**Remote-controlled delivery robot: product brief**

**Who and why**
- A university's campus courier service wants to bring hot food and parcels to the door. An operator drives each robot by video over the mobile network.
- The service repairs its own fleet with hand tools.

**Volume and cost**
- 50 robots a year
- Parts and labour below €6,000 each

**Cargo**
- 10 kg, in a lockable box of at least 45 litres
- Takes two pizza boxes, 330 × 330 × 32 mm, lying flat
- Unlocked by the operator; stays locked without power
- Staff can see whether it is loaded without opening it
- A litre of spilt drink must not reach the electronics

**Size and mass**
- At most 700 mm wide, 800 mm long and 700 mm high, closed
- Turns round in a passage 1.1 m wide
- At most 40 kg empty, for two people to lift
- At least 50 mm clear of the ground between the wheels, with any springing fully compressed

**Driving**
- 6 km/h on the level, for 5 hours on a charge
- Climbs 10 degrees, and holds there with the power off
- Survives hitting a kerb at full speed
- The operator sees ahead, behind and to both sides

**Safety and service**
- No more than 60 V DC on board
- A passer-by can stop it by hand
- A dead robot can be wheeled away
- A wheel can be changed without opening the electronics

**Environment**
- Pavements in rain, sun and winter grit

The designer's answer:

**What the pavement asks**

I carry 29 kg as the planning mass, but the groups add up to more: wheels 14.6, brakes 1.2, links 3.0, chassis 4.2, battery 2.2, box 4.0, lid 2.7 and electronics 1.3 make 33 kg. With 10 kg of cargo, I size the drive for 43 kg.

On 10 degrees the pull is 43 × 9.81 × sin 10° = 73 N. On a 114 mm wheel radius that is 8.4 N m, or 2.1 N m a wheel. The structure is set by a kerb met at 6 km/h. I take 3 kN on one wheel, an estimate still to be tested.

**Turning in a 1.1 m passage**

Steered front wheels lose. With a 470 mm wheelbase, 566 mm track and 45 degrees of lock at the inner wheel, the outer front tyre sweeps a circle of about 2.3 m. Driving the two sides at different speeds turns the robot on the spot, within the diagonal of its 616 × 698 mm plan: 931 mm. It also needs no steering links.

The price is scrub. On average each wheel carries 105 N. At a friction of 0.7, turning takes at most 0.7 × 105 × 235/283 × 0.114 = 7 N m a wheel. That, and not the slope, sizes the motors.

**Motors in the wheels**

Geared motors in the chassis would be lighter at the wheel, but would need four jointed shafts through the suspension. I choose direct-drive hub motors with bought stators and magnet rings. Each gives 5 N m rated and 14 N m peak. A slope with 1 m/s² of acceleration asks 2.1 + 1.2 = 3.3 N m, and turning uses the peak range for short spells. At 0.95 N m per ampere the peak takes 15 A.

The cost aim decides the housing. Four shells and four covers a robot make 400 pieces a year. Turning them from solid would waste most of the billet, while sand castings need only patterns. The tyre, rotor and bearing seats are turned in one chucking, because the air gap is only 0.5 mm.

The axle stands on one side only. The kerb bends it with 3 kN × 40 mm = 120 N m at the knuckle's nose. A 16 mm section with an 8 mm cable bore has a modulus of 377 mm³, so it sees about 320 MPa. That calls for 42CrMo4, tempered to yield at about 850 MPa.

A gearless motor holds nothing without current. Spring-applied brakes of 6 N m therefore sit on both rear wheels: 12 N m against 8.4. A hand lever frees each one, so a dead robot rolls.

**Keeping the wheels upright over a kerb**

The arms swing 6 degrees down and 23 up. A single arm would tilt the wheel by the same 29 degrees. Two equal arms, 85 mm long and 44 mm apart, keep it upright through 42 mm of travel. Each corner has a sealed strut with 19 mm of stroke. I estimate that the empty robot uses 3 mm of it and the cargo 5 more.

The inner pivots sit between pairs of 8 mm 6061 yokes, laser cut and then milled. The kerb should bend their legs to about 190 MPa, an estimate to be tested. Spot faces leave 7.9 mm under every pivot, so plate thickness can't make the nuts pinch the arms. Arms, knuckles and saddles are milled from 6061. At 200 of each a year, a forging die wouldn't pay.

Each saddle grips the spine by friction with six M8 screws. At 23 N m a screw pulls about 14.4 kN, and a friction of 0.25 holds 3.6 kN. The worst screw is asked for 3. That margin is thin, and a sixth less pull uses it up. These faces stay free of powder coat, and a dowel into the spine must be added.

**One bent spine**

A welded frame would need a jig and a separate electronics case. A hat section of 2 mm 5052, 156 × 90 mm, is both. It is laser cut, bent and powder coated, as are its end plates, the battery pan and the gussets under the deck's corners.

**A box from flat sheet**

A moulded tub needs a tool that fifty boxes a year can't repay. Flat polycarbonate is routed instead, and shows the load. Side and front walls are 4 mm. The rear wall is 8 mm, since it carries the hinges and radio equipment. Four posts, sintered in PA12, take the walls in slots with silicone. The deck is 6 mm plywood, cheap and easily routed.

The lid weighs on its hinges with 6.1 N m. Two friction hinges give 8 N m and hold it wherever it is left. A latch in each front post locks by spring, and its solenoid only lifts the sear. Foam seals the lid.

Four drains empty the deck. The one way from the box into the spine has a 12 mm coaming with a silicone bung.

Four cameras look out from a printed head on the lid's high rear end. They swing with the lid, so the robot doesn't drive until both latches report shut.

**Power and leads**

A 36 V, 13 Ah pack holds 468 Wh and charges to 42 V. Four drivers draw at most 4 × 6.5 = 26 A, under a 30 A main fuse. Stop button, key switch and charge socket are at the rear. The stop button cuts the contactor and the enable line, so the brakes shut.

Each motor cable leaves through its hollow axle, runs between the arms to a sealed plug clipped to a yoke, and enters the spine through a gland. The 12 mm plug passes the knuckle's 13 mm hole. Two M6 screws and that plug free a wheel, and the brake stays behind. The box's leads pass the bung and have plug pairs just inside the spine's rear end.

**Order of assembly**

1. Build motors, struts and bushed links aside.
2. Pair the yokes through their saddles, hang arms and knuckles, and bolt each axle group under the spine.
3. Fit the struts, which cover the saddles' side screws.
4. Fit the boards, then the battery in its pan, then brakes and wheels.
5. Add deck, posts, walls and lid.
6. Join the box's leads through the spine's open rear end and close the end plates.
7. Put in the fuses through the side hatch.

**Check against the brief**

- **Size:** met, 616 × 698 × 596 mm against 700 × 800 × 700.
- **Turning:** met, a 931 mm circle.
- **Mass:** 33 kg by the sum against 40; to be confirmed on a scale.
- **Clearance:** met. Apart from the wheels themselves, the brakes' seals are lowest, 64 mm above the ground; the yokes keep 73 mm at full compression, against 50.
- **Cargo room:** met. 406 × 555 × 226 mm on average is 51 litres ahead of the coaming, against 45, and the pizza boxes lie flat.
- **Payload, speed and climb:** met by calculation. 840 degrees a second on a 228 mm tyre is 6 km/h, and the climb takes 2.1 of 5 N m a wheel.
- **Holding on 10 degrees:** met in torque. Only the rear tyres hold, and they need a friction of about 0.35, some 0.45 with the tail uphill. To be tested in the wet; if they slide, the front wheels need brakes too.
- **Five hours:** to be tested. 468 Wh at an average of 90 W lasts 5.2 hours, with little in reserve for age or cold. At 80% capacity it lasts 4.2: the pack must grow.
- **Kerb:** to be tested, the saddles' grip first.
- **Voltage:** met, 42 V against 60.
- **Locking and visible load:** met. The striker screws' hold in the polycarbonate is to be tested.
- **Spill:** met on the level, where a litre stands 4 mm deep. On a 10 degree climb it is missed: 30 mm deep at the rear wall, it covers the receiver's foot, 17 mm up, which must rise, and the bung, which must then seal; to be tested.
- **All-round view:** a camera looks each way, but except through the clear lid sees no ground within 2.8 m ahead. Front and side cameras must move outward; blind spots are then to be tested.
- **Stop, wheeling away and wheel change:** met.
- **Hand tools:** met for wheels, struts and boards, which unscrew; motor bearings need a press, so the service must keep spare motors to swap in.
- **Weather:** to be tested. The spine is vented and keeps off only splashes, so the pack is sealed and the boards made here are varnished. Still to be specified: a coated computer, a sealed plywood deck and UV-stable polycarbonate.
- **Volume:** met; nothing made here needs a hard mould.
- **Cost:** not costed against €6,000; quotes are needed. Bent sheet, sand castings, flat walls and bought motor cores serve it; milled suspension parts work against it.

Two trade-offs remain. Hub motors put 14.6 kg below the springs, and turning on the spot wears the tyres.

design.py (build123d, millimetres) builds the pieces and their assembly, and ends with product, the parts list, where each made piece names the folder of its shop programs. Its other words: bodies: what moves as one, the first standing still; joins: how the copies of a body hold; joints: a tree, each at 0 in the pose drawn; after: joints that move first; holds_by: the pair that keeps a setting, or hand, or load; flexible: thin and springy; stops: copies that meet at the end of a range; loops: pins that close a linkage; followers: pushed along until they touch; rolls: how it runs on the floor; cables: drawn only; order: each copy with the way it comes from, and how far; show: about six seconds of the product at work; along: threaded on before the wire is fixed; prop: only held or worked on; carries: the load of its use; yearly: how many are made in a year; spec: the ratings, loads, sizes and flows of such a product; drives: what moves each axis; tools: tool points with their payload. Part 1 of 4:

FILE: design.py
"""Remote-controlled delivery robot: four hub motors on double wishbones under a clear wedge-shaped cargo box.

x is across the robot, y along it with the front at -y, z up.
"""

import math

from build123d import *


# Stance
WHEELBASE = 470
TRACK = 566
TYRE_D, TYRE_W = 228, 50
AXLE_Z = TYRE_D / 2

# Sheet work and screw holes; a bend's inside radius is the sheet's thickness
SHEET = 2
BEND = 2 * SHEET
LAP_GAP = 0.3  # between bent pieces that lap
CLEAR = {3: 3.4, 4: 4.5, 5: 5.5, 6: 6.4, 8: 8.5}
PITCH = {3: 0.5, 4: 0.7, 5: 0.8, 6: 1, 8: 1.25}
CLINCH = {3: (4.2, 6.3, 1.5), 4: (5.4, 7.9, 2), 5: (6.4, 8.7, 2)}  # hole, body, height
SINK = 2.24  # ISO 10642 head, in thread diameters
LEAD_IN = 0.3

# Deck
DECK_W, DECK_L, DECK_T, DECK_R = 420, 600, 6, 30
DECK_Y = -20
FRONT, REAR = DECK_Y - DECK_L / 2, DECK_Y + DECK_L / 2
EAR_L, EAR_OUT, EAR_R = 48, 5, 4
DECK_SCREW_X, DECK_SCREW_PITCH = 90, 230
DECK_SLOT, DECK_SLOT_AT = (66, 18), (36.5, 255)  # the one way from the box into the spine
SLOT_LEADS, LATCH_LEADS = (26, 33, 40, 47, 54, 61), (12, 19)  # where the rear wall's and the latches' leads pass it
BUNG_T, BUNG_OVER, WALL_LEAD, LEAD_GRIP = 4, 1, 4, 3.5
COAMING_H, COAMING_WALL, COAMING_LEDGE = 12, 4, 2  # lifts the bung out of whatever is spilt
DRAIN_D, DRAIN_X, DRAIN_AHEAD = 8, 192, 40  # outside the spine, and ahead of each axle, clear of its arms
DRAIN_BORE, DRAIN_FLANGE, DRAIN_BILL = 6, (12, 1), 7
LINE_PLUG = (6.5, 30)  # keyed plug pair in a lead, just inside the spine's rear end
DECK_GROOVE = 2.5  # takes the feet of the front and side walls

# Spine, its end plates and the deck bearers
SPINE_W, SPINE_H, SPINE_LIP, SPINE_Z = 156, 90, 22, 199
FLOOR_Z = SPINE_Z + SHEET
DECK_UNDER = SPINE_Z + SPINE_H
DECK_TOP = DECK_UNDER + DECK_T
BUNG_TOP = DECK_TOP + COAMING_H
END_W, END_LEG, END_GAP = SPINE_W - 2 * (SHEET + LAP_GAP), 38, 0.5
END_NOTCH = (16, 52)  # clears the saddles' nuts: leg that is left, height
END_SCREW_IN, END_SCREW_Z = 28, (60, 76)  # from the spine's end and underside
VENT, FRONT_VENT_Z = (84, 3), (39, 55)
REAR_VENT_Z = (14, 22)
FILTER = (96, 28, 3)  # behind the vents
PANEL_HOLE, PANEL_PITCH, PANEL_Z = 16.2, 46, 52  # key switch and charge socket
GASKET, GASKET_SET = (19, 16, 1), 0.8
BEARER_IN, BEARER_TIP, BEARER_ROOT, BEARER_END, BEARER_LEG = 15, 192, 37, 10, 22
BEARER_FLANGE_X, BEARER_SCREW_X = 104, 165
GLAND_X, GLAND_HOLE, GLAND_H = 16, 12.2, 21
BRAKE_GLAND, BRAKE_LEAD_PITCH = (0, WHEELBASE / 2 - 17), 3.6  # one gland takes both brakes' leads
MOTOR_LEAD, BRAKE_LEAD, MAIN_LEAD = 6, 3, 4.8  # the last is one core of 4 mm2 in silicone
MOTOR_PLUG, BRAKE_PLUG, PLUG_L = 12, 8, 50  # sealed and keyed plug pairs between the yokes
CLIP_AT, CLIP_TILT, CLIP_W, CLIP_T, CLIP_REACH = (66, 166), 11, 10, 1.2, 8  # a plug's clip, by its screw in the yoke
GROMMET_AT, GROMMET_HOLE = (52, 107), 20
HATCHWAY, HATCH, HATCH_AT, HATCH_PITCH, HATCH_R = (190, 48), (230, 60), (-10, 55), (212, 32), 6  # in the right wall, beside fuses and sockets

# Battery pan
PAN_W, PAN_L, PAN_Z, PAN_H = SPINE_W + 2 * (SHEET + LAP_GAP), 364, 152, 69
PAN_END_H = SPINE_Z - PAN_Z - 0.5
PAN_SCREW_PITCH, PAN_SCREW_Z = 150, 213
BATTERY, BATTERY_Y = (140, 205, 38), -47  # 10S4P pack of 18650 cells
PAD_T, PAD_SET = 3, 2
CUSHION, CUSHION_Z = (160, 28, 12), 21  # foam on both sides of the pack
BATTERY_Z = PAN_Z + SHEET + PAD_SET
CLAMP_W, CLAMP_LIP, CLAMP_FOOT, CLAMP_PITCH, CLAMP_HOLE = 80, 20, 24, 56, 15
CLAMP_Y = BATTERY[1] / 2 + 0.5

# Suspension: two equal arms, a knuckle and a strut at each corner
ARM_L, ARM_DROOP, ARM_RISE = 85, 14.5, 44
ARM_HANGS, ARM_SWING = -6, 23  # from where the empty robot stands
ARM_W, ARM_H, ARM_GAP, ARM_CORNER = 51.6, 16, 32.2, 5.5
LOWER_WEB, UPPER_WEB = (32, 66), (14, 57)
WEB_POCKET_WALL, WEB_POCKET_DEPTH = 4, 12
PIN_D, PIN_HOLE, BUSH_D, BUSH_FLANGE, BUSH_L, BUSH_T = 8, 8.02, 10, 15, 9.5, 1
OUTER_PIN_L, SPOT_FACE, WASHER_T = 50, (20, 1.8), 1.6  # the spot face lies under the outer pivot's head
KNUCKLE_X, KNUCKLE_W, KNUCKLE_OUT, KNUCKLE_AXLE, KNUCKLE_R, KNUCKLE_HEEL_R = 234, 30, 29.5, 17.5, 8, 3
KNUCKLE_OUTLINE = [(-10, -10), (KNUCKLE_OUT, -10), (KNUCKLE_OUT, 70), (12, 70), (-10, 47)]
KNUCKLE_EYE, FORK_W, FORK_FLOOR = (20, 61), 12, 51
KNUCKLE_NOSE, NOSE_PLAY, NOSE_EDGE = (26, 9), 0.06, 0.5  # carries the axle up to the hub, and centres the brake
AXLE_STOP, AXLE_STOP_D = 37, 13  # step in the knuckle's bore, which the motor's plug passes
AXLE_PLATE, AXLE_PLATE_R, AXLE_PLATE_PITCH, AXLE_PLATE_X = (15, 40, 10), 4, 26, 17
REBATE_W, REBATE_TOP, REBATE_R, CLAMP_GAP = 17, 38.5, 3.5, 0.5
STRUT_L, STRUT_ANGLE = 135, 37.5
# A kerb met at 6 km/h strikes a wheel with about 3 kN, which bends the yokes' legs to 190 MPa.
YOKE_T, YOKE_GAP, YOKE_LOW, YOKE_FOOT, YOKE_LEG, YOKE_R, YOKE_ROOT_R = 8, 54, 150, 107, (110, 134), 6, 10
YOKE_CRADLE, YOKE_SHOULDER, YOKE_TOWER, YOKE_WAIST = SPINE_W / 2 + 0.5, 236, (108, 129, 250), 175
YOKE_POCKETS = [(0, 174.5, 86, 40), (108.5, 211, 33, 38), (-108.5, 211, 33, 38)]  # in the inner face: middle and size
YOKE_POCKET_DEPTH, YOKE_POCKET_R, YOKE_EDGE, YOKE_HOLE = 5.5, 5.5, 0.6, 5.8
YOKE_SPOT_D, YOKE_GRIP = 14, 7.9  # spot faces leave this much of a plate however thick it is rolled, so the pivots' nuts can't pinch the arms
# Six M8 hold each saddle by friction, about 3.6 kN each at 23 N m; the kerb asks 3 kN of the worst, and 110 MPa of the spine.
SADDLE_IN, SADDLE_H, SADDLE_X, SADDLE_PITCH = 16, 25, 60, 36
SADDLE_END_HOLES = [(-10, -11), (10, -18)]
SADDLE_END_THREAD, SADDLE_TOP_THREAD = (5, 11.5, 14.5), (8, 16.5, 20.5)  # size, tapped, drilled
SADDLE_POCKET, SADDLE_POCKET_X, SADDLE_POCKET_R = (27, 20, 22), 1, 4.5  # from below
DOWEL_D, DOWEL_HOLE, DOWEL_AT = 6, 6.02, (20.5, -8)  # through a saddle and both its yokes, which it holds in line
CHEEK_T, CHEEK_H, CHEEK_ROWS = 8, 51, (16, 42)  # takes a kerb's pitching moment into the spine's wall
CHEEK_GAP = 0.1  # the spine is bent to a gauge
CHEEK_X = SPINE_W / 2 + CHEEK_GAP - SADDLE_X


def polar(length, angle):
    return length * math.cos(math.radians(angle)), length * math.sin(math.radians(angle))


ARM_OUT, ARM_DOWN = polar(ARM_L, ARM_DROOP)
LOWER_OUTER = Vector(KNUCKLE_X - KNUCKLE_OUT, 0, AXLE_Z - KNUCKLE_AXLE)
LOWER_INNER = LOWER_OUTER + Vector(-ARM_OUT, 0, ARM_DOWN)
UPPER_OUTER, UPPER_INNER = (p + Vector(0, 0, ARM_RISE) for p in (LOWER_OUTER, LOWER_INNER))
STRUT_WAY = Vector(polar(1, STRUT_ANGLE)[0], 0, -polar(1, STRUT_ANGLE)[1])
STRUT_FOOT = LOWER_OUTER + Vector(KNUCKLE_EYE[0], 0, KNUCKLE_EYE[1])
STRUT_TOP = STRUT_FOOT - STRUT_WAY * STRUT_L


def strut_at(swing):
    """From eye to eye, with the arms swung up by an angle."""
    out, up = polar(ARM_L, swing - ARM_DROOP)
    return STRUT_FOOT + Vector(out - ARM_OUT, 0, ARM_DOWN + up) - STRUT_TOP


STRUT_SWING = [round(math.copysign(STRUT_WAY.get_angle(strut_at(swing)), swing), 1) for swing in (ARM_HANGS, ARM_SWING)]

# Strut, a bought oil damper with its spring inside, measured along z from its top eye.
# The empty robot takes 3 of its 19 mm and 10 kg take 5 more; loaded, it has 30% of critical damping.
REBOUND, STROKE = (round(abs(strut_at(swing).length - STRUT_L), 2) for swing in (ARM_HANGS, ARM_SWING))
EYE_D, EYE_W, EYE_NECK, EYE_PLAY = 18, 11.8, 17, 0.04
BARREL_D, BARREL_FROM, BARREL_TO, BARREL_CHAMFER = 26, 14, 98, 2
ROD_D, PISTON_D, PISTON = 10, 20, (70, 80)
SPACER_D, SPACER_BORE, SPACER_SPIGOT, SPACER_PRESS = 14, 8.1, 5.5, 0.06
SPACER_L = (ARM_W + 2 * BUSH_T - EYE_W) / 2

# Hub motor, measured along z outward from the tyre's middle
RIM_D, RIM_FACE, SEAT_D, SEAT_HALF = 168, 24, 154, 20
TYRE_BULGE, TYRE_SHOULDER = 93, (105, 20.5)
TREAD_BLOCKS, TREAD_DEPTH, TREAD_GROOVE, TREAD_RIB = 36, 2.5, 2, 12
CAP_D, CAP_T, CAP_SEAT, CAP_PLAY, CAP_EDGE = 102, 3, 21.5, 0.4, 0.5
CAP_SCREW_R, CAP_SCREWS = 40, 3
WELL_D, WELL = 139, (-6, 15)
WEB_Z, BOSS_D, CAST_DRAFT, CAST_R, PUSH_HOLE = 18, 49, 3, 3, 33
WEB_RISE, WEB_RISE_R = 2, (52, 56)  # outside the cap's recess the web lies further out
BEARING, BEARING_SEATS = (17, 40, 12), (16.99, 39.98)  # 6203-2RS: the turning ring is pressed into N7, the standing one slides on g6
BEARING_RING, OUTER_BEARING_Z, INNER_BEARING_Z = 24.4, 5, -29
COVER_FLOOR = INNER_BEARING_Z - 0.2  # so that the cover's screws can't pinch the bearings
SEAL, SEAL_LIP, SEAL_LAND = (17, 30, 7), 20, 16.96  # the axle's land is 16.99 with its nickel
SEAL_Z = INNER_BEARING_Z - 7.5
STATOR_D, STATOR_BORE, STATOR_L, TEETH = 120, 76, 24, 27
TOOTH_W, TOOTH_ROOT, TOOTH_SHOE, SLOT_MOUTH, COIL_W, COIL_L = 6, 44, 57, 2.2, 9.8, 32
ROTOR_D, ROTOR_WALL, ROTOR_Z, MAGNETS, MAGNET, AIR_GAP = 134, 3.5, (-15, 13), 30, (3, 11.5), 0.5
ROTOR_STOP, GLUE = 128, 0.06
SPIGOT_D, SPIGOT_L, SPIGOT_DEPTH, SPIGOT_PLAY = 138, 4, 4.3, 0.05
COVER_SCREW_R, COVER_SCREWS, COVER_THREAD, COVER_DRILL = 73, 6, 9.2, 11.8
COVER_IN, COVER_OUT, COVER_NOSE, COVER_DISH = -24, -27, (51, -38), 132
DRIVE_HEX, DRIVE_HEX_L, DRIVE_HEX_EDGE = 44, 6.5, 0.5  # on the cover's nose, for the brake's disc
# The kerb's 3 kN bend the axle with 120 N m at the knuckle's nose: 320 MPa, in steel tempered to yield at 850.
AXLE_D, AXLE_FLAT, AXLE_BORE, AXLE_PLAY, AXLE_CROSS = 16, 6, 8, 0.05, 7  # nickel takes 0.03 of the play
AXLE_BLEND, AXLE_FLAT_R = 3, 3  # length of the arc from stub to land, and radius at the flat's ends
KNUCKLE_FACE = KNUCKLE_X - TRACK / 2
AXLE_SHOULDER, LAND_END = KNUCKLE_FACE + KNUCKLE_NOSE[1], INNER_BEARING_Z - 0.5
AXLE_END, AXLE_TIP = KNUCKLE_FACE - AXLE_STOP, OUTER_BEARING_Z + BEARING[2]
AXLE_FLAT_L, AXLE_FLAT_Z = AXLE_PLATE[0] + 0.4, KNUCKLE_FACE - KNUCKLE_OUT + AXLE_PLATE_X
SLEEVE_L, SLEEVE_BORE = 12, 5.4  # squeezes the motor's cable, and dams the resin behind it
GUIDE_THREAD = (8, 12, 16)  # in the axle's tip, for the mandrel that centres the shell while the magnets pull it home
COLLAR_D, COLLAR = 24, (INNER_BEARING_Z + BEARING[2], -7)
CROSS_Z = sum(COLLAR) / 2
CARRIER_BORE, CARRIER_PRESS, CARRIER_WEB, CARRIER_RIM, CARRIER_STOP = 22, 0.05, 10, 70, (79, 2)
CARRIER_HOLES = (6, 17, 24)  # count, size, radius
STATOR_PIN, STATOR_PIN_IN, KEYWAY = (3, 8), 6.5, (3.1, 2)  # clocks the stator to the Hall board
HALL_R, HALL_SPAN, HALL_SCREW_R, HALL_SCREW_ANGLE, HALL_SPACER = (26, 63.5), 84, 30.5, 30, 12
HALL_PLUG, HALL_SENSOR_R = (30.5, 0), 60.7
HALL_Z = COLLAR[1] - HALL_SPACER
STATOR_PIN_AT = Vector(0, STATOR_BORE / 2 - STATOR_PIN_IN, COLLAR[1] + CARRIER_WEB / 2)

# Spring-applied brake between each rear knuckle and its wheel, measured along z from the knuckle.
# Robot and load, 43 kg, pull with 8.4 N m on 10 degrees; the two hold 12.
BRAKE_D, BRAKE_WELL, BRAKE_WEB = 88, 56, 4
BRAKE_JAWS, BRAKE_L, BRAKE_RIM, BRAKE_LEAD_R = (13.5, 17), 20, 3, 34
RELEASE, RELEASE_R, RELEASE_OFF, RELEASE_SPINDLE, RELEASE_TURN = (45, 10, 2.5), 36, 2, (6, 9), 60  # hand lever on the brake's back
V_RING_H, V_RING_BODY, V_RING_W, V_RING_PRESS, V_RING_GRIP = 6, 6.8, 9, 0.2, 1  # V-90A as fitted, 11 wide when free; lip and bore are drawn into what they press on
DISC_D, DISC_PLAY, DISC_BORE = 76, 0.1, DRIVE_HEX + 0.3
BRAKE_PITCH, BRAKE_THREAD, BRAKE_DRILL = 40, 10, 12.5

# Cargo box
WALL_T, WALL_IN, POST_T, SLOT_PLAY, SLOT_DEPTH = 4, 5, 10, 0.6, 6
REAR_T, REAR_POST_T = 8, 14  # the rear wall and its posts carry the lid
REAR_WALL_IN, REAR_STEP, REAR_STEP_GAP = 2, 2, 0.5  # its ends are rebated, which leaves the posts a thick lip
POST_SCREW_ANGLES = (33, 57)
LID_Z, LID_SLOPE, LID_T, LID_L, LID_EDGE = 485, 7.2, 6, 604.5, 0.5
LID_NOTCH = (152, 3.2)  # room for the hinges
# Clear ribs under the lid stiffen its edges and back the tops of the walls.
RIB_H, RIB_R, RIB_IN, SIDE_RIB, FRONT_RIB_L = 24, 6, 8.5, (40, 562), 320
RIB_X = DECK_W / 2 - RIB_IN - WALL_T
SEAL_T, SEAL_SET, SEAL_W, SEAL_L = 5, 3.5, 5, 598.4
LID = Plane((0, FRONT, LID_Z), x_dir=(1, 0, 0), z_dir=(0, -polar(1, LID_SLOPE)[1], polar(1, LID_SLOPE)[0]))
RIM = LID.offset(-SEAL_SET)
POST_X, POST_Y = DECK_W / 2 - DECK_R, DECK_L / 2 - DECK_R
WALL_REACH = SLOT_DEPTH - 1  # the walls grow in the sun
REAR_IN, REAR_OUT = REAR - REAR_WALL_IN - REAR_T, REAR - REAR_WALL_IN
PIZZA, PIZZAS = (330, 330, 32), [(-12, -90, 0), (-5, -81, -2)]


def height(plane, y):
    """Of a plane that slopes with the lid, above the floor at y."""
    return plane.origin.Z + (y - plane.origin.Y) * math.tan(math.radians(LID_SLOPE))


# Lid hinges, behind the head. Their 8 N m of friction hold the lid's 6.1 wherever it is left; on their stops it leans 13 degrees past upright.
HINGE, HINGE_BARREL, HINGE_PITCH, HINGE_X, HINGE_Z, LID_OPENS = (60, 60, 7), 16, 36, 42.5, 564, 110
HINGE_HOLES_X = [s * HINGE_X + h * HINGE_PITCH / 2 for s in (-1, 1) for h in (-1, 1)]
HINGE_BAR = (150, 13, 8)
HINGE_NUT, HINGE_NUT_IN = (10, 3), 4  # M6 thin nuts, pushed into slots in the head's back

# A rotary latch in the top of each front post. In its own axes y points into the box, and z = 0 is the lid's underside.
# Set free, the two ejectors lift the lid's edge 10 mm with 36 N, against 24 N of weight and friction; a push of 60 N shuts it.
LATCH, LATCH_Y, LATCH_TOP, LATCH_SCREWS = (30, 14, 42), -7, -6, [(-9, -40), (9, -40)]
CLAW_AT, CLAW_T, CLAW_HUB, CLAW_RANGE, LATCH_PIN = (-5, -20.5), 4, 13, (0, 65), 3
CLAW_JAW, CLAW_MOUTH, CLAW_DIP = (9.3, 3), 4.1, 22  # a jaw's length and width, the gap between the two, and their slope when shut
CLAW_TOOTH, CLAW_TOOTH_R = (170, 240), 8.3  # from and to, in degrees; the sear props its end, and rides on its back while the claw is open
SEAR, SEAR_HUB, SEAR_R, SEAR_LIFTS = (12, 2.4), 5.5, 7.9, 12
LATCH_ROOM = (-13.8, -36.8, 7.5, -8)  # for claw and sear: left, bottom, right, top
EJECTOR, EJECTOR_X, EJECTOR_RANGE = (4, 24), 11, (-1, 10)
STRIKER_X, STRIKER_W, STRIKER_L, STRIKER_FOOT, STRIKER_SCREWS = 4, 10, 25.5, 22, (-10, -18)
STRIKER_EYE, STRIKER_EYE_Z, STRIKER_PLAY = (5.5, 12.5), -16, 0.5
STRIKER_INSERT_DEPTH = 4.8  # blind, so that no screw shows outside
CORNERS_OF_LID = [Pos(s * POST_X, DECK_R) * Rot(Z=s * 45) for s in (1, -1)]
STRIKER_HOLES = [(corner * Pos(STRIKER_X + x, LATCH_Y)).position for corner in CORNERS_OF_LID for x in STRIKER_SCREWS]
LATCHES = [LID.location * corner for corner in CORNERS_OF_LID]

# Camera head
HEAD_FRONT, HEAD_FRONT_W, HEAD_REAR_W, HEAD_TOP, HEAD_R, HEAD_EDGE = 188, 72, 140, 596, 4, 1.5
HEAD_L = REAR_OUT - HEAD_FRONT
HEAD_WALL, HEAD_BACK, HEAD_ROOF, HEAD_BOSS, HINGE_HOLE_DEPTH = 7, 14, 3, 11, 10.5
HEAD_GASKET, HEAD_GROOVE, GROOVE_BACK, GROOVE_R = (3, 3), (3.6, 2), 10.7, 3  # wide and deep; it runs outside the screws and inside the nuts' slots
HEAD_SCREWS = [(s * x, y) for x, y in ((29, 525), (53, 586)) for s in (-1, 1)]  # on the lid
HEAD_LEAD, HEAD_LEAD_D = (23, 583), 9
CAMERA, CAMERA_PITCH, CAMERA_RECESS, CAMERA_Z, CAMERA_ALONG = (25, 24, 1), (20, 18), 2, 578, 35
CAMERA_WINDOW, REAR_CAMERA_Z, PILOT = (14, 10), 581, 1.7
HUB, HUB_Y, HUB_PITCH, HUB_DROP = (44, 32, 1.6), 238, 36, 6
HUB_Z = HEAD_TOP - HEAD_ROOF - HUB_DROP

# On the rear wall: sizes are across, up and into the box; places are x and z
RADIO_BOX, RADIO_AT, RADIO_WALL, RADIO_R, RADIO_EDGE = (70, 74, 25), (-17, 502), 4, 5, 1
RADIO_SCREWS, RADIO_THREAD, RADIO_DRILL = [(x, y) for x in (-29.5, 29.5) for y in (-12, 27)], 7, 9.5
RADIO_POCKETS, RADIO_POCKET_R = [(49, 66, 0), (64, 14, -26)], 4.2  # across, up and height of the middle
RADIO_NOTCH = (9, 7, -25)  # way out for the leads: width, depth, height
MODULE, MODULE_Y, MODULE_PITCH = (44, 40, 8), 8, 30
WHIP, WHIP_AT, WHIP_STUD = (14, 86), (22, 10), 9
ROUTER, ROUTER_AT, ROUTER_PITCH = (35, 135, 28), (152, 454), 100
STUB, STUBS, STUB_PITCH, STUB_LOW = (11, 33), 5, 21, -56
ROUTER_PLUGS = [(-6, 19, 16, 12, 47), (5, 8, 10, 10, 28)]  # across, out from the wall, width, depth, length
BLADE, BLADE_AT, BLADE_PITCH = (130, 15, 23), (112, 530), 100
RECEIVER, RECEIVER_AT, RECEIVER_PITCH = (71, 56, 13), (86, 340), 50
STOP_AT, STOP_WELL, STOP_DEPTH = (RADIO_AT[0], 481), (26, 4), 14  # outside, backed by the radio housing
WALL_HOLE = 4  # for M3, with room for the sheet to move
WALL_SCREWS = [
    *[(RADIO_AT[0] + x, RADIO_AT[1] + y) for x, y in RADIO_SCREWS],
    *[(ROUTER_AT[0], ROUTER_AT[1] + s * ROUTER_PITCH / 2) for s in (-1, 1)],
    *[(BLADE_AT[0] + s * BLADE_PITCH / 2, BLADE_AT[1]) for s in (-1, 1)],
    *[(RECEIVER_AT[0] + s * RECEIVER_PITCH / 2, RECEIVER_AT[1]) for s in (-1, 1)],
]

# In the spine
BOARD_T, BOARD_HOLE, BOARD_R, STANDOFF = 1.6, 3.2, 3, (4.2, 8)
BOARD_Z = SPINE_Z + STANDOFF[1]
DRIVER, DRIVER_PITCH, DRIVER_X, DRIVER_Y = (70, 84), (61, 75), 37, 164
DRIVER_PLUGS = {"phases": (-11, 31), "halls": (15, 36), "power": (-15, -35), "bus": (14, -36)}
PHASE_PLUG = (14, 2.7)  # it lies on the board: its mouth from its pins, and its height
CONTROL, CONTROL_PITCH, CONTROL_Y = (136, 100), (63, 90), 42
FUSE_AT, FUSE_PEG = (24, 35), 2.4  # the main fuse holder's locating peg
CONTROL_PLUGS = {
    "battery": (44, 40), "contactor": (-8, 32), "coil": (-36, 45), "stop": (-51, 45), "brake 1": (-62, 30), "brake 2": (-62, 19),
    **{f"drive {k + 1}": (7 + 15 * k, -6) for k in range(4)}, "converter 1": (58, -22), "converter 2": (58, -32),
    "lock 1": (-62, -14), "lock 2": (-62, -30), "bus": (-42, -44), "computer": (-20, -44),
}
COMPUTER, COMPUTER_PITCH, COMPUTER_AT, SOCKET_H = (79, 100), (58, 86), (-34, -66), 15  # its sockets face the hatch
CONVERTER, CONVERTER_PITCH, CONVERTER_AT = (46, 30, 18), 56, (36, -290)
CONTACTOR, CONTACTOR_PITCH, CONTACTOR_AT = (46, 26, 38), 56, (-35, 107)


def grid(pitch_x, pitch_y, nx=2, ny=2):
    return [((i - (nx - 1) / 2) * pitch_x, (j - (ny - 1) / 2) * pitch_y) for i in range(nx) for j in range(ny)]


def aim(at, way, x=None):
    """The place at a point with its z along a direction."""
    return Plane(at, x_dir=x, z_dir=way).location


X, Y, Z = Vector(1, 0, 0), Vector(0, 1, 0), Vector(0, 0, 1)
SIDES = ENDS = (1, -1)
CORNER_NAMES = ["front right", "front left", "rear right", "rear left"]
CORNER_SIGNS = [(side, end) for end in (-1, 1) for side in SIDES]
CORNERS = [Pos(0, end * WHEELBASE / 2) * Rot(Z=90 - 90 * side) for side, end in CORNER_SIGNS]
WHEELS = [c * aim((TRACK / 2, 0, AXLE_Z), X, Y) for c in CORNERS]
STRUTS = [c * aim(STRUT_TOP, STRUT_WAY, Y.cross(STRUT_WAY)) for c in CORNERS]
DRIVERS = [Pos(side * DRIVER_X, end * DRIVER_Y, BOARD_Z) * Rot(Z=90 - 90 * end) for side, end in CORNER_SIGNS]
BOARD_POSTS = [
    *[tuple((d * Pos(x, y)).position)[:2] for d in DRIVERS for x, y in grid(*DRIVER_PITCH)],
    *[(x, CONTROL_Y + y) for x, y in grid(*CONTROL_PITCH, 3, 2)],
    *[(COMPUTER_AT[0] + x, COMPUTER_AT[1] + y) for x, y in grid(*COMPUTER_PITCH)],
]
CONVERTER_SCREWS = [(side * CONVERTER_AT[0] + s * CONVERTER_PITCH / 2, CONVERTER_AT[1]) for side in SIDES for s in SIDES]
CONTACTOR_SCREWS = [(CONTACTOR_AT[0] + s * CONTACTOR_PITCH / 2, CONTACTOR_AT[1]) for s in SIDES]
HATCH_PLACE = aim((SPINE_W / 2, HATCH_AT[0], SPINE_Z + HATCH_AT[1]), X, Y)
SADDLE_SCREW_Y = [end * WHEELBASE / 2 + s * SADDLE_PITCH / 2 for end in ENDS for s in ENDS]
SADDLE_SCREWS = [(side * SADDLE_X, y) for side in SIDES for y in SADDLE_SCREW_Y]
CHEEK_SCREWS = [(y, z) for y in SADDLE_SCREW_Y for z in CHEEK_ROWS]
GLANDS = [(side * GLAND_X, end * WHEELBASE / 2) for side, end in CORNER_SIGNS]
DRAINS = [(side * DRAIN_X, end * WHEELBASE / 2 - DRAIN_AHEAD) for side, end in CORNER_SIGNS]
LIP_SCREWS = [(x, DECK_Y + y) for x, y in grid(2 * DECK_SCREW_X, DECK_SCREW_PITCH, 2, 3)]
END_SCREW_Y = DECK_L / 2 - END_SCREW_IN
BEARER_SCREWS = [(side * BEARER_SCREW_X, DECK_Y + end * END_SCREW_Y) for side, end in CORNER_SIGNS]
POST_SCREWS = [(side * (POST_X + x), DECK_Y + end * (POST_Y + y)) for side, end in CORNER_SIGNS for x, y in (polar(DECK_R - WALL_IN, a) for a in POST_SCREW_ANGLES)]
PAN_SCREW_Y = (-PAN_SCREW_PITCH, 0, PAN_SCREW_PITCH)
CLAMP_SCREWS = [(x, BATTERY_Y + end * (CLAMP_Y + CLAMP_HOLE)) for end in ENDS for x in (-CLAMP_PITCH / 2, CLAMP_PITCH / 2)]
HALL_SCREWS = [polar(HALL_SCREW_R, s * HALL_SCREW_ANGLE) for s in SIDES]
HEAD_FLANK = Vector((HEAD_REAR_W - HEAD_FRONT_W) / 2, HEAD_L, 0).normalized()
CAMERA_FACES = [  # the middle of each camera's seat, and the way it looks
    (Vector(0, HEAD_FRONT, CAMERA_Z), -Y),
    *[(Vector(s * (HEAD_FRONT_W / 2 + CAMERA_ALONG * HEAD_FLANK.X), HEAD_FRONT + CAMERA_ALONG * HEAD_FLANK.Y, CAMERA_Z), Vector(s * HEAD_FLANK.Y, -HEAD_FLANK.X, 0)) for s in SIDES],
    (Vector(0, REAR_OUT, REAR_CAMERA_Z), Y),
]
CAMERAS = [aim(at - way * CAMERA_RECESS, way, Z.cross(way)) for at, way in CAMERA_FACES]
HEAD_AT = Pos(0, REAR_OUT, HEAD_TOP)
SEAR_AT = Vector(SEAR_R, SEAR[0]).rotate(Axis.Z, CLAW_TOOTH[1]) + Vector(CLAW_AT)
ON_FLOOR, HANGING = (Align.CENTER, Align.CENTER, Align.MIN), (Align.CENTER, Align.CENTER, Align.MAX)


# Sketches that several pieces use


def half_section(*points):
    """A closed outline of (radius, z), to revolve about Z."""
    with BuildSketch(Plane.XZ) as section:
        with BuildLine():
            Polyline(*points, close=True)
        make_face()
    return section.sketch


def flange(at, out, up, leg):
    """Section of a right-angle bend and its leg. The sheet's outer face ends at a point, heading out; it folds up to an outside height."""
    with BuildSketch(Plane(at, x_dir=out, z_dir=out.cross(up))) as section:
        with Locations((0, BEND)):
            Circle(BEND)
            Circle(SHEET, mode=Mode.SUBTRACT)
        Rectangle(BEND, BEND, align=Align.MIN, mode=Mode.INTERSECT)
        with Locations((SHEET, BEND)):
            Rectangle(SHEET, leg - BEND, align=Align.MIN)
    return section.sketch


def circles(edges, radius):
    return edges.filter_by(GeomType.CIRCLE).filter_by(lambda e: abs(e.radius - radius) < 0.001)


# Chassis


def make_spine():
    """Hat section that holds the electronics. Origin: under its floor, between the axles."""
    wall = SPINE_W / 2
    with BuildPart() as spine:
        with Locations((0, DECK_Y)):
            Box(SPINE_W - 2 * BEND, DECK_L, SHEET, align=ON_FLOOR)
        for s in SIDES:
            extrude(flange((s * (wall - BEND), DECK_Y, 0), X * s, Z, SPINE_H - BEND), DECK_L / 2, both=True)
            extrude(flange((s * (wall - SHEET), DECK_Y, SPINE_H - BEND), Z, X * s, SPINE_LIP + SHEET), DECK_L / 2, both=True)
        for spots, d in ((BOARD_POSTS, STANDOFF[0]), (CONVERTER_SCREWS + CONTACTOR_SCREWS, CLINCH[3][0]), (SADDLE_SCREWS, CLEAR[8]), ([*GLANDS, BRAKE_GLAND], GLAND_HOLE), ([GROMMET_AT], GROMMET_HOLE), (LIP_SCREWS, CLINCH[5][0])):
            with Locations(*spots):
                Hole(d / 2)
        with BuildSketch(Plane.YZ):
            with Locations(*[(y, PAN_SCREW_Z - SPINE_Z) for y in PAN_SCREW_Y]):
                Circle(CLINCH[4][0] / 2)
            with Locations(*CHEEK_SCREWS):
                Circle(CLEAR[8] / 2)
            with Locations(*[(DECK_Y + end * END_SCREW_Y, z) for end in ENDS for z in END_SCREW_Z]):
                Circle(CLEAR[4] / 2)
        extrude(amount=wall, both=True, mode=Mode.SUBTRACT)
        with BuildSketch(Plane.YZ), Locations(HATCH_AT):
            RectangleRounded(*HATCHWAY, HATCH_R)
            with GridLocations(*HATCH_PITCH, 2, 2):
                Circle(CLINCH[4][0] / 2)
        extrude(amount=wall, mode=Mode.SUBTRACT)
    return spine.part


def make_hatch():
    with BuildPart() as hatch:
        with BuildSketch():
            RectangleRounded(*HATCH, HATCH_R)
        extrude(amount=SHEET)
        with GridLocations(*HATCH_PITCH, 2, 2):
            Hole(CLEAR[4] / 2)
    return hatch.part


def end_plate(vents, holes):
    """Closes an end of the spine. Origin: its outer face, level with the spine's underside; the legs point to +y."""
    low, top = BEND + END_GAP, SPINE_H - END_GAP
    with BuildPart() as plate:
        with BuildSketch(Plane.XZ):
            with Locations((0, low)):
                Rectangle(END_W - 2 * BEND, top - low, align=(Align.CENTER, Align.MIN))
            with Locations((0, SHEET + END_GAP)):
                Rectangle(END_W - 4 * BEND, BEND, align=(Align.CENTER, Align.MIN))
            with Locations(*[(0, z) for z in vents]):
                SlotOverall(*VENT, mode=Mode.SUBTRACT)
            for x in holes:
                with Locations((x, PANEL_Z)):
                    Circle(PANEL_HOLE / 2, mode=Mode.SUBTRACT)
        extrude(amount=-SHEET)
        for s in SIDES:
            extrude(flange((s * (END_W / 2 - BEND), 0, (low + top) / 2), X * s, Y, END_LEG), (top - low) / 2, both=True)
        with Locations((0, END_NOTCH[0], 0)):
            Box(END_W, END_LEG, END_NOTCH[1], align=(Align.CENTER, Align.MIN, Align.MIN), mode=Mode.SUBTRACT)
        with Locations(Plane.YZ), Locations(*[(END_SCREW_IN, z) for z in END_SCREW_Z]):
            Hole(CLINCH[4][0] / 2)
    return plate.part


def make_front_plate():
    return end_plate(FRONT_VENT_Z, ())


def make_rear_plate():
    return end_plate(REAR_VENT_Z, (-PANEL_PITCH, PANEL_PITCH))


def make_vent_filter():
    """Open-cell foam that keeps spray out of the spine."""
    with BuildPart() as pad:
        with BuildSketch():
            RectangleRounded(*FILTER[:2], 3)
        extrude(amount=FILTER[2])
    return pad.part


def make_bearer():
    """Gusset under a corner of the deck. Origin: its outer face, on the robot's middle under the deck; the flanges point to +y."""
    root, shoulder, screw_y = SPINE_W / 2 + BEND, -BEND - 1, END_SCREW_IN - BEARER_IN
    with BuildPart() as bearer:
        with BuildSketch(Plane.XZ):
            Polygon((root, -BEARER_ROOT), (root + BEND, -BEARER_ROOT), (BEARER_TIP, -BEARER_END), (BEARER_TIP, -BEND), (BEARER_FLANGE_X, -BEND), (BEARER_FLANGE_X, shoulder), (root, shoulder), align=None)
        extrude(amount=-SHEET)
        extrude(flange(((BEARER_FLANGE_X + BEARER_TIP) / 2, 0, -BEND), Z, Y, BEARER_LEG), (BEARER_TIP - BEARER_FLANGE_X) / 2, both=True)
        extrude(flange((root, 0, (shoulder - BEARER_ROOT) / 2), -X, Y, BEARER_LEG), (BEARER_ROOT + shoulder) / 2, both=True)
        with Locations((BEARER_SCREW_X, screw_y)):
            Hole(CLINCH[5][0] / 2)
        with Locations(Plane.YZ), Locations(*[(screw_y, z - SPINE_H) for z in END_SCREW_Z]):
            Hole(CLEAR[4] / 2)
    return bearer.part


def make_mirrored_bearer():
    return mirror(make_bearer(), Plane.YZ)


def make_pan():
    """Battery tray that laps over the spine's walls. Origin: the middle of its underside."""
    floor_w, floor_l = PAN_W - 2 * BEND, PAN_L - 2 * BEND
    with BuildPart() as pan:
        Box(floor_w, floor_l, SHEET, align=ON_FLOOR)
        for s in SIDES:
            extrude(flange((s * floor_w / 2, 0, 0), X * s, Z, PAN_H), floor_l / 2, both=True)
            extrude(flange((0, s * floor_l / 2, 0), Y * s, Z, PAN_END_H), floor_w / 2, both=True)
        with Locations(*CLAMP_SCREWS):
            Hole(CLEAR[4] / 2)
        with Locations(Plane.YZ), Locations(*[(y, PAN_SCREW_Z - PAN_Z) for y in PAN_SCREW_Y]):
            Hole(CLEAR[4] / 2)
    return pan.part


def make_battery_clamp():
    """Z strip that holds an end of the battery down on its pad. Origin: on the pan's floor, at the face toward the battery."""
    top = PAD_SET + BATTERY[2] + SHEET
    with BuildPart() as clamp:
        with Locations((0, SHEET / 2, top / 2)):
            Box(CLAMP_W, SHEET, top - 2 * BEND)
        extrude(flange((0, 0, BEND), -Z, Y, CLAMP_FOOT), CLAMP_W / 2, both=True)
        extrude(flange((0, SHEET, top - BEND), Z, -Y, CLAMP_LIP), CLAMP_W / 2, both=True)
        with Locations((0, CLAMP_HOLE)), GridLocations(CLAMP_PITCH, 0, 2, 1):
            Hole(CLINCH[4][0] / 2)
    return clamp.part


def make_battery_pad():
    with BuildPart() as pad:
        with BuildSketch():
            RectangleRounded(BATTERY[0] - 10, BATTERY[1] - 10, 5)
        extrude(amount=PAD_T)
    return pad.part


def make_battery_cushion():
    with BuildPart() as cushion:
        with BuildSketch():
            RectangleRounded(*CUSHION[:2], 5)
        extrude(amount=CUSHION[2])
    return cushion.part


YOKE_PIVOTS = [(s * p.X, p.Z - SPINE_Z) for s in SIDES for p in (LOWER_INNER, UPPER_INNER, STRUT_TOP)]
YOKE_SCREWS = [(s * (SADDLE_X + x), z) for s in SIDES for x, z in SADDLE_END_HOLES]
YOKE_DOWELS = [(s * (SADDLE_X + DOWEL_AT[0]), DOWEL_AT[1]) for s in SIDES]
YOKE_CLIPS = [(s * CLIP_AT[0], CLIP_AT[1] - SPINE_Z) for s in SIDES]


def yoke_blank():
    half = [(YOKE_LEG[0], YOKE_LOW), (YOKE_LEG[0], YOKE_FOOT), (YOKE_LEG[1], YOKE_FOOT), (YOKE_LEG[1], YOKE_WAIST), YOKE_TOWER[1:], YOKE_TOWER[::2], (YOKE_CRADLE, YOKE_SHOULDER), (YOKE_CRADLE, SPINE_Z)]
    with BuildSketch() as outline:
        Polygon(*[(x, z - SPINE_Z) for x, z in half], *[(-x, z - SPINE_Z) for x, z in half[::-1]], align=None)
        at_root = lambda v: abs(v.Y + SPINE_Z - YOKE_LOW) < 1
        roots, cradle = outline.vertices().filter_by(at_root), outline.vertices().filter_by(lambda v: abs(v.Y) < 1)
        fillet(outline.vertices() - roots - cradle, YOKE_R)
        fillet(outline.vertices().filter_by(at_root), YOKE_ROOT_R)
        fillet(outline.vertices().filter_by(lambda v: abs(v.Y) < 1), BEND - 1)
        with Locations(*YOKE_SCREWS):
            Circle(YOKE_HOLE / 2, mode=Mode.SUBTRACT)
    return outline.sketch


def yoke_pocket(x, z, wide, high):
    with BuildSketch() as pocket, Locations((x, z - SPINE_Z)):
        RectangleRounded(wide, high, YOKE_POCKET_R)
    return pocket.sketch


def make_yoke():
    """Plate that cradles the spine and carries the inner pivots of both sides. Origin: the cradle's middle, on the outer face; y is up."""
    blank, pockets = yoke_blank(), [Pos(Z=YOKE_T) * yoke_pocket(*pocket) for pocket in YOKE_POCKETS]
    with BuildPart() as yoke:
        extrude(blank, YOKE_T, dir=Z)
        chamfer(yoke.faces().sort_by(Axis.Z)[-1].outer_wire().edges(), YOKE_EDGE)
        for pocket in pockets:
            extrude(pocket, -YOKE_POCKET_DEPTH, mode=Mode.SUBTRACT)
        with Locations(*[aim((x, y, 0), -Z) for x, y in YOKE_PIVOTS]):
            CounterBoreHole(PIN_HOLE / 2, YOKE_SPOT_D / 2, YOKE_T - YOKE_GRIP)
        with Locations(*YOKE_DOWELS):
            Hole(DOWEL_HOLE / 2)
        with Locations(*YOKE_CLIPS):
            Hole(4 / 2)
        chamfer(circles(yoke.edges(), PIN_HOLE / 2) + circles(yoke.edges(), DOWEL_HOLE / 2), LEAD_IN)
    return yoke.part


def tapped(m, thread, drilled):
    """Half section of a blind tapped hole that goes down from z = 0."""
    core = (m - PITCH[m]) / 2
    return half_section((0, 0), (m / 2, 0), (m / 2, -thread), (core, -thread), (core, -drilled), (0, -drilled))


def make_saddle():
    """Spaces a pair of yokes and bolts them to the spine's floor and wall. Origin: under the floor, between its two screws."""
    top_hole, end_hole, outer = revolve(tapped(*SADDLE_TOP_THREAD), Axis.Z), revolve(tapped(*SADDLE_END_THREAD), Axis.Z), CHEEK_X + CHEEK_T
    with BuildPart() as saddle:
        with BuildSketch(Plane.XZ):
            Polygon((-SADDLE_IN, -SADDLE_H), (outer, -SADDLE_H), (outer, CHEEK_H), (CHEEK_X, CHEEK_H), (CHEEK_X, 0), (-SADDLE_IN, 0), align=None)
        extrude(amount=YOKE_GAP / 2, both=True)
        with Locations(Plane.YZ), Locations(*[(0, z) for z in CHEEK_ROWS]), GridLocations(SADDLE_PITCH, 0, 2, 1):
            Hole(CLEAR[8] / 2)
        with GridLocations(0, SADDLE_PITCH, 1, 2):
            add(top_hole, mode=Mode.SUBTRACT)
        with Locations(*[aim((x, s * YOKE_GAP / 2, z), Y * s) for s in ENDS for x, z in SADDLE_END_HOLES]):
            add(end_hole, mode=Mode.SUBTRACT)
        with Locations(Plane.XZ), Locations(DOWEL_AT):
            Hole(DOWEL_D / 2)
        chamfer(circles(saddle.edges(), DOWEL_D / 2), LEAD_IN)
        with BuildSketch(Plane.XY.offset(-SADDLE_H)), Locations((SADDLE_POCKET_X, 0)):
            RectangleRounded(*SADDLE_POCKET[:2], SADDLE_POCKET_R)
        extrude(amount=SADDLE_POCKET[2], mode=Mode.SUBTRACT)
    return saddle.part


# Suspension


def arm(web):
    """H-shaped wishbone. Origin: the inner pivot; it points along +x. The web is pocketed from below."""
    with BuildPart() as link:
        with BuildSketch(Plane.XZ):
            with Locations((ARM_L / 2, 0)):
                SlotCenterToCenter(ARM_L, ARM_H)
            Circle(BUSH_D / 2, mode=Mode.SUBTRACT)
            with Locations((ARM_L, 0)):
                Circle(PIN_HOLE / 2, mode=Mode.SUBTRACT)
        extrude(amount=ARM_W / 2, both=True)
        with Locations(aim((ARM_L, -ARM_W / 2, 0), -Y)):
            Hole(SPOT_FACE[0] / 2, SPOT_FACE[1])
        chamfer(circles(link.edges(), BUSH_D / 2) + circles(link.edges(), PIN_HOLE / 2), LEAD_IN)
        with BuildSketch():
            with Locations((web[0] - ARM_L / 2, 0), (web[1] + ARM_L / 2, 0)):
                RectangleRounded(ARM_L, ARM_GAP, ARM_CORNER)
        extrude(amount=ARM_H, both=True, mode=Mode.SUBTRACT)
        with BuildSketch(Plane.XY.offset(-ARM_H / 2)):
            with Locations((sum(web) / 2, 0)):
                RectangleRounded(web[1] - web[0] - 2 * WEB_POCKET_WALL, ARM_W - 2 * WEB_POCKET_WALL, ARM_CORNER)
        extrude(amount=WEB_POCKET_DEPTH, mode=Mode.SUBTRACT)
    return link.part


def make_lower_arm():
    return arm(LOWER_WEB)


def make_upper_arm():
    return arm(UPPER_WEB)


AXLE_SCREWS = [(AXLE_PLATE_X + x, KNUCKLE_AXLE + z) for x, z in grid(0, AXLE_PLATE_PITCH, 1, 2)]
BRAKE_HOLES = [(KNUCKLE_OUT, 0, KNUCKLE_AXLE + s * BRAKE_PITCH / 2) for s in SIDES]


def knuckle_outline():
    with BuildSketch(Plane.XZ) as outline:
        Polygon(*KNUCKLE_OUTLINE, align=None)
        heel = outline.vertices().sort_by_distance(KNUCKLE_OUTLINE[1])[:1]
        fillet(outline.vertices() - heel, KNUCKLE_R)
        fillet(outline.vertices().sort_by_distance(KNUCKLE_OUTLINE[1])[0], KNUCKLE_HEEL_R)
    return outline.sketch


def knuckle_rebate():
    """Opens the side of the axle's bore for the plate, and leaves the bore whole at both ends."""
    with BuildSketch(Plane.XZ.offset(CLAMP_GAP - AXLE_FLAT)) as rebate, Locations((AXLE_PLATE_X, REBATE_TOP)):
        RectangleRounded(REBATE_W, REBATE_TOP - KNUCKLE_OUTLINE[0][1] + REBATE_R + 0.5, REBATE_R, align=(Align.CENTER, Align.MAX))
    return rebate.sketch


def make_knuckle():
    """Upright that clamps the axle; its outer face has a nose and two threads for a brake. Origin: its lower pivot."""
    outline, rebate, hole, nose = knuckle_outline(), knuckle_rebate(), revolve(tapped(4, BRAKE_THREAD, BRAKE_DRILL), Axis.Z), (KNUCKLE_NOSE[0] - NOSE_PLAY) / 2
    with BuildPart() as knuckle:
        extrude(outline, KNUCKLE_W / 2, both=True)
        for spots, d in (([(0, 0), (0, ARM_RISE)], BUSH_D), ([KNUCKLE_EYE], PIN_HOLE), (AXLE_SCREWS, 6)):
            with Locations(Plane.XZ), Locations(*spots):
                Hole(d / 2)
        with Locations(*[aim(at, X) for at in BRAKE_HOLES]):
            add(hole, mode=Mode.SUBTRACT)
        with Locations(aim((KNUCKLE_OUT, 0, KNUCKLE_AXLE), X)):
            Cylinder(nose, KNUCKLE_NOSE[1], align=ON_FLOOR)
            Hole(AXLE_D / 2, AXLE_STOP)
            Hole(AXLE_STOP_D / 2)
        chamfer(circles(knuckle.edges(), BUSH_D / 2) + circles(knuckle.edges(), PIN_HOLE / 2), LEAD_IN)
        chamfer(knuckle.edges().group_by(Axis.X)[-1], NOSE_EDGE)
        extrude(rebate, -KNUCKLE_W, mode=Mode.SUBTRACT)
        with Locations((0, 0, FORK_FLOOR)):
            Box(3 * KNUCKLE_OUT, FORK_W, FORK_FLOOR, align=ON_FLOOR, mode=Mode.SUBTRACT)
    return knuckle.part


def make_axle_plate():
    """Bears on the axle's flat, between the flat's two ends."""
    with BuildPart() as plate:
        with BuildSketch():
            RectangleRounded(*AXLE_PLATE[:2], AXLE_PLATE_R)
        extrude(amount=AXLE_PLATE[2])
        with GridLocations(0, AXLE_PLATE_PITCH, 1, 2):
            Hole(CLEAR[6] / 2)
    return plate.part


def make_strut_spacer():
    """Pressed into the strut's top eye, and its bearing on the pin. Origin: the shoulder; the spigot points to -z."""
    bore, spigot, r = SPACER_BORE / 2, (BUSH_D + SPACER_PRESS) / 2, SPACER_D / 2
    with BuildPart() as spacer:
        revolve(half_section(
            (bore, -SPACER_SPIGOT), (spigot - LEAD_IN, -SPACER_SPIGOT), (spigot, LEAD_IN - SPACER_SPIGOT), (spigot, 0), (r, 0), (r, SPACER_L - 1), (r - 1, SPACER_L),
            (bore + LEAD_IN, SPACER_L), (bore, SPACER_L - LEAD_IN)), Axis.Z)
    return spacer.part

# Hub motor


def draft(length):
    return length * math.tan(math.radians(CAST_DRAFT))


def shell_web():
    """Corners of the shell's cast inner face, from the boss outward."""
    outer = WEB_Z + WEB_RISE
    return [(BOSS_D / 2 + draft(WEB_Z - OUTER_BEARING_Z), WEB_Z), (WEB_RISE_R[0], WEB_Z), (WEB_RISE_R[1], outer), (ROTOR_STOP / 2 - draft(outer - ROTOR_Z[1]), outer)]


def make_hub_shell():
    """Cast cup: tyre seat, bright rim face, and the seats of rotor ring and outer bearing."""
    seat, rim, well, rotor, stop, boss, ring = SEAT_D / 2, RIM_D / 2, WELL_D / 2, (ROTOR_D + GLUE) / 2, ROTOR_STOP / 2, BOSS_D / 2, BEARING_SEATS[1] / 2
    mouth, step = -SEAT_HALF, SPIGOT_DEPTH - SEAT_HALF
    hole = revolve(tapped(4, COVER_THREAD, COVER_DRILL), Axis.Z)
    with BuildPart() as shell:
        revolve(half_section(
            (SPIGOT_D / 2 + 0.5, mouth), (seat - 1, mouth), (seat, mouth + 1), (seat, WELL[0]), (well, WELL[0]), (well, WELL[1]), (seat, WELL[1]), (seat, SEAT_HALF), (rim, SEAT_HALF),
            (rim, RIM_FACE - 1), (rim - 1, RIM_FACE), (CAP_D / 2, RIM_FACE), (CAP_D / 2, CAP_SEAT), (PUSH_HOLE / 2, CAP_SEAT), (PUSH_HOLE / 2, AXLE_TIP), (ring, AXLE_TIP),
            (ring, OUTER_BEARING_Z + 0.5), (ring + 0.5, OUTER_BEARING_Z), (boss, OUTER_BEARING_Z), *shell_web(),
            (stop, ROTOR_Z[1]), (rotor, ROTOR_Z[1]), (rotor, step + 0.5), (rotor + 0.5, step), (SPIGOT_D / 2, step), (SPIGOT_D / 2, mouth + 0.5)), Axis.Z)
        fillet(shell.edges().filter_by(GeomType.CIRCLE).filter_by_position(Axis.Z, WEB_Z - 0.01, WEB_Z + WEB_RISE + 0.01).filter_by(lambda e: e.radius < stop), CAST_R)
        with Locations(aim((0, 0, mouth), -Z, X)), PolarLocations(COVER_SCREW_R, COVER_SCREWS):
            add(hole, mode=Mode.SUBTRACT)
        with PolarLocations(CAP_SCREW_R, CAP_SCREWS):
            Hole(3 / 2)
    return shell.part


def drive_hexagon(flats):
    """Its corners lie over the brake's two screws."""
    with BuildSketch() as hexagon:
        RegularPolygon(flats / 2, 6, major_radius=False, rotation=90)
    return hexagon.sketch


def make_hub_cover():
    """Cast lid: carries the inner bearing and the lip seal; its flange keeps the tyre on its seat, its nose turns the brake's disc, and the brake's seal runs on its turned face."""
    rim, spigot, dish, boss, ring, lip = RIM_D / 2, (SPIGOT_D - SPIGOT_PLAY) / 2, COVER_DISH / 2, BOSS_D / 2, BEARING_SEATS[1] / 2, SEAL_LIP / 2
    face, nose, top, hexagon = -SEAT_HALF, COVER_NOSE[1], SPIGOT_L - SEAT_HALF, drive_hexagon(DRIVE_HEX)
    with BuildPart() as cover:
        revolve(half_section(
            (lip, nose), (COVER_NOSE[0] / 2, nose), (boss + 2, COVER_OUT), (dish - 1, COVER_OUT), (spigot - 0.5, -RIM_FACE), (rim - 1, -RIM_FACE), (rim, 1 - RIM_FACE), (rim, face),
            (spigot, face), (spigot, top - 0.5), (spigot - 0.5, top), (dish, top), (dish - draft(top - COVER_IN), COVER_IN), (boss + draft(COLLAR[0] - COVER_IN), COVER_IN), (boss, COLLAR[0]),
            (ring + 0.5, COLLAR[0]), (ring, COLLAR[0] - 0.5), (ring, COVER_FLOOR), (SEAL[1] / 2 + 0.5, COVER_FLOOR), (SEAL[1] / 2, COVER_FLOOR - 0.5), (SEAL[1] / 2, SEAL_Z), (lip, SEAL_Z)), Axis.Z)
        fillet(cover.edges().filter_by(GeomType.CIRCLE).filter_by_position(Axis.Z, COVER_IN - 0.01, COVER_IN + 0.01).filter_by(lambda e: e.radius < dish), CAST_R)
        fillet(circles(cover.edges(), boss + 2), CAST_R)
        with BuildSketch(Plane.XY.offset(nose)):
            Circle(boss + 5)
            add(hexagon, mode=Mode.SUBTRACT)
        extrude(amount=DRIVE_HEX_L, mode=Mode.SUBTRACT)
        chamfer(cover.edges().group_by(Axis.Z)[0].filter_by(GeomType.LINE), DRIVE_HEX_EDGE)
        with PolarLocations(COVER_SCREW_R, COVER_SCREWS):
            Hole(CLEAR[4] / 2)
    return cover.part


def make_hub_cap():
    """Closes the hole through which the outer bearing is pressed out."""
    with BuildPart() as cap:
        Cylinder((CAP_D - CAP_PLAY) / 2, CAP_T, align=ON_FLOOR)
        chamfer(cap.edges().sort_by(Axis.Z)[-1], CAP_EDGE)
        with Locations((0, 0, CAP_T)), PolarLocations(CAP_SCREW_R, CAP_SCREWS):
            CounterSinkHole(CLEAR[3] / 2, SINK * 3 / 2, counter_sink_angle=90)
    return cap.part


def make_axle():
    """Hollow for the motor's cable, which comes out of the collar; the flat, which ends well inside the knuckle, and the cross hole face +x."""
    grip, land, seat, collar, hub = (AXLE_D - AXLE_PLAY) / 2, SEAL_LAND / 2, BEARING_SEATS[0] / 2, COLLAR_D / 2, (CARRIER_BORE + CARRIER_PRESS) / 2
    hole, blend = revolve(tapped(*GUIDE_THREAD), Axis.Z), [(grip, AXLE_SHOULDER), (land, AXLE_SHOULDER + AXLE_BLEND)]
    with BuildPart() as axle:
        with BuildSketch(Plane.XZ):
            with BuildLine():
                TangentArc(*blend, tangent=(0, 1))
                Polyline(
                    blend[1], (land, LAND_END), (seat, LAND_END), (seat, COLLAR[0]), (collar, COLLAR[0]), (collar, COLLAR[1]), (hub, COLLAR[1]), (hub, OUTER_BEARING_Z - 1), (hub - 0.3, OUTER_BEARING_Z),
                    (seat, OUTER_BEARING_Z), (seat, AXLE_TIP - 1), (seat - 0.5, AXLE_TIP), (0, AXLE_TIP), (0, COLLAR[1] - 1), (AXLE_BORE / 2, COLLAR[1] - 1),
                    (AXLE_BORE / 2, AXLE_END), (grip - 0.6, AXLE_END), (grip, AXLE_END + 1), blend[0])
            make_face()
        revolve(axis=Axis.Z)
        with BuildSketch(Plane.XZ), Locations((AXLE_FLAT, AXLE_FLAT_Z)):
            RectangleRounded(AXLE_D, AXLE_FLAT_L + 2 * AXLE_FLAT_R, AXLE_FLAT_R, align=(Align.MIN, Align.CENTER))
        extrude(amount=AXLE_D, both=True, mode=Mode.SUBTRACT)
        with Locations(aim((0, 0, CROSS_Z), X)):
            Cylinder(AXLE_CROSS / 2, COLLAR_D, align=ON_FLOOR, mode=Mode.SUBTRACT)
        with Locations((0, 0, AXLE_TIP)):
            add(hole, mode=Mode.SUBTRACT)
    return axle.part


def make_stator_carrier():
    """Pressed on the axle's knurl; the stator is bonded on its rim, against the stop."""
    bore, rim, inner, stop, half = CARRIER_BORE / 2, (STATOR_BORE - GLUE) / 2, CARRIER_RIM / 2, CARRIER_STOP[0] / 2, STATOR_L / 2
    near, far, low = COLLAR[1], COLLAR[1] + CARRIER_WEB, -half - CARRIER_STOP[1]
    with BuildPart() as carrier:
        revolve(half_section(
            (bore + 0.5, near), (inner, near), (inner, low), (stop, low), (stop, -half), (rim, -half), (rim, half - 0.5), (rim - 0.5, half), (inner, half), (inner, far), (bore, far), (bore, near + 0.5)), Axis.Z)
        with PolarLocations(CARRIER_HOLES[2], CARRIER_HOLES[0]):
            Hole(CARRIER_HOLES[1] / 2)
        with Locations(*HALL_SCREWS):
            Hole(3 / 2)
        with Locations(aim(STATOR_PIN_AT, Y)):
            Cylinder(STATOR_PIN[0] / 2, STATOR_PIN[1], align=ON_FLOOR, mode=Mode.SUBTRACT)
    return carrier.part


def make_hall_board():
    """Sector that reaches from the carrier to the ends of the magnets."""
    with BuildPart() as board:
        with BuildSketch():
            Circle(HALL_R[1])
            Circle(HALL_R[0], mode=Mode.SUBTRACT)
            Polygon((0, 0), polar(2 * HALL_R[1], -HALL_SPAN / 2), polar(2 * HALL_R[1], HALL_SPAN / 2), align=None, mode=Mode.INTERSECT)
            with Locations(*HALL_SCREWS):
                Circle(BOARD_HOLE / 2, mode=Mode.SUBTRACT)
        extrude(amount=BOARD_T)
    return board.part


def make_stator_stack():
    """48 laminations of 0.5 mm."""
    with BuildPart() as stack:
        with BuildSketch():
            Circle(STATOR_D / 2)
            Circle(TOOTH_SHOE, mode=Mode.SUBTRACT)
            with PolarLocations(STATOR_D / 2, TEETH, 180 / TEETH):
                Rectangle(2 * TOOTH_W + 2, SLOT_MOUTH, mode=Mode.SUBTRACT)
            with PolarLocations((TOOTH_ROOT + TOOTH_SHOE) / 2, TEETH):
                Rectangle(TOOTH_SHOE - TOOTH_ROOT + 2, TOOTH_W)
            Circle(TOOTH_ROOT)
            Circle(STATOR_BORE / 2, mode=Mode.SUBTRACT)
            Rectangle(KEYWAY[0], STATOR_BORE / 2 + KEYWAY[1], align=(Align.CENTER, Align.MIN), mode=Mode.SUBTRACT)
        extrude(amount=STATOR_L / 2, both=True)
    return stack.part


def make_stator_winding():
    """A coil on each tooth, and the ring of wire that links them."""
    with BuildPart() as coil:
        with BuildSketch(Plane.YZ.offset(TOOTH_ROOT + 0.3)):
            RectangleRounded(COIL_W, COIL_L, 3)
            Rectangle(TOOTH_W, STATOR_L, mode=Mode.SUBTRACT)
        extrude(amount=TOOTH_SHOE - TOOTH_ROOT - 0.8)
    with BuildPart() as winding:
        with PolarLocations(0, TEETH):
            add(coil.part)
        revolve(half_section((TOOTH_ROOT - 2, 0.5 - COIL_L / 2), (TOOTH_ROOT + 1, 0.5 - COIL_L / 2), (TOOTH_ROOT + 1, -STATOR_L / 2 - 1), (TOOTH_ROOT - 2, -STATOR_L / 2 - 1)), Axis.Z)
    return winding.part


def make_rotor_ring():
    """Steel ring lined with neodymium magnets."""
    with BuildPart() as rotor:
        with BuildSketch(Plane.XY.offset(ROTOR_Z[0])):
            Circle(ROTOR_D / 2)
            Circle(ROTOR_D / 2 - ROTOR_WALL, mode=Mode.SUBTRACT)
            with PolarLocations(STATOR_D / 2 + AIR_GAP, MAGNETS):
                Rectangle(MAGNET[0] + 1, MAGNET[1], align=(Align.MIN, Align.CENTER))
        extrude(amount=ROTOR_Z[1] - ROTOR_Z[0])
    return rotor.part


def make_tyre():
    """Airless tyre with two grooves and staggered sipes."""
    seat, heel, crown, (edge, shoulder) = SEAT_D / 2, RIM_D / 2 + 0.3, TYRE_D / 2, TYRE_SHOULDER
    with BuildPart() as tyre:
        with BuildSketch(Plane.XZ):
            with BuildLine():
                Polyline((heel, -SEAT_HALF), (seat, -SEAT_HALF), (seat, SEAT_HALF), (heel, SEAT_HALF))
                for s in SIDES:
                    ThreePointArc((heel, s * SEAT_HALF), (TYRE_BULGE, s * TYRE_W / 2), (edge, s * shoulder))
                ThreePointArc((edge, -shoulder), (crown, 0), (edge, shoulder))
            make_face()
            with Locations((crown - 0.8, 0)), GridLocations(0, TREAD_RIB + TREAD_GROOVE, 1, 2):
                Rectangle(2 * TREAD_DEPTH, TREAD_GROOVE, mode=Mode.SUBTRACT)
        revolve(axis=Axis.Z)
        for s in SIDES:
            with PolarLocations(0, TREAD_BLOCKS, s * 90 / TREAD_BLOCKS), Locations(Pos(crown - 4, 0, s * 15) * Rot(Y=-s * 32)):
                Box(2 * TREAD_DEPTH + 1, TREAD_GROOVE, 17, mode=Mode.SUBTRACT)
        with PolarLocations(crown, TREAD_BLOCKS, 180 / TREAD_BLOCKS), Locations(Rot(X=25)):
            Box(TREAD_DEPTH + 1, TREAD_GROOVE * 0.75, TREAD_RIB + TREAD_GROOVE + 1.5, mode=Mode.SUBTRACT)
    return tyre.part
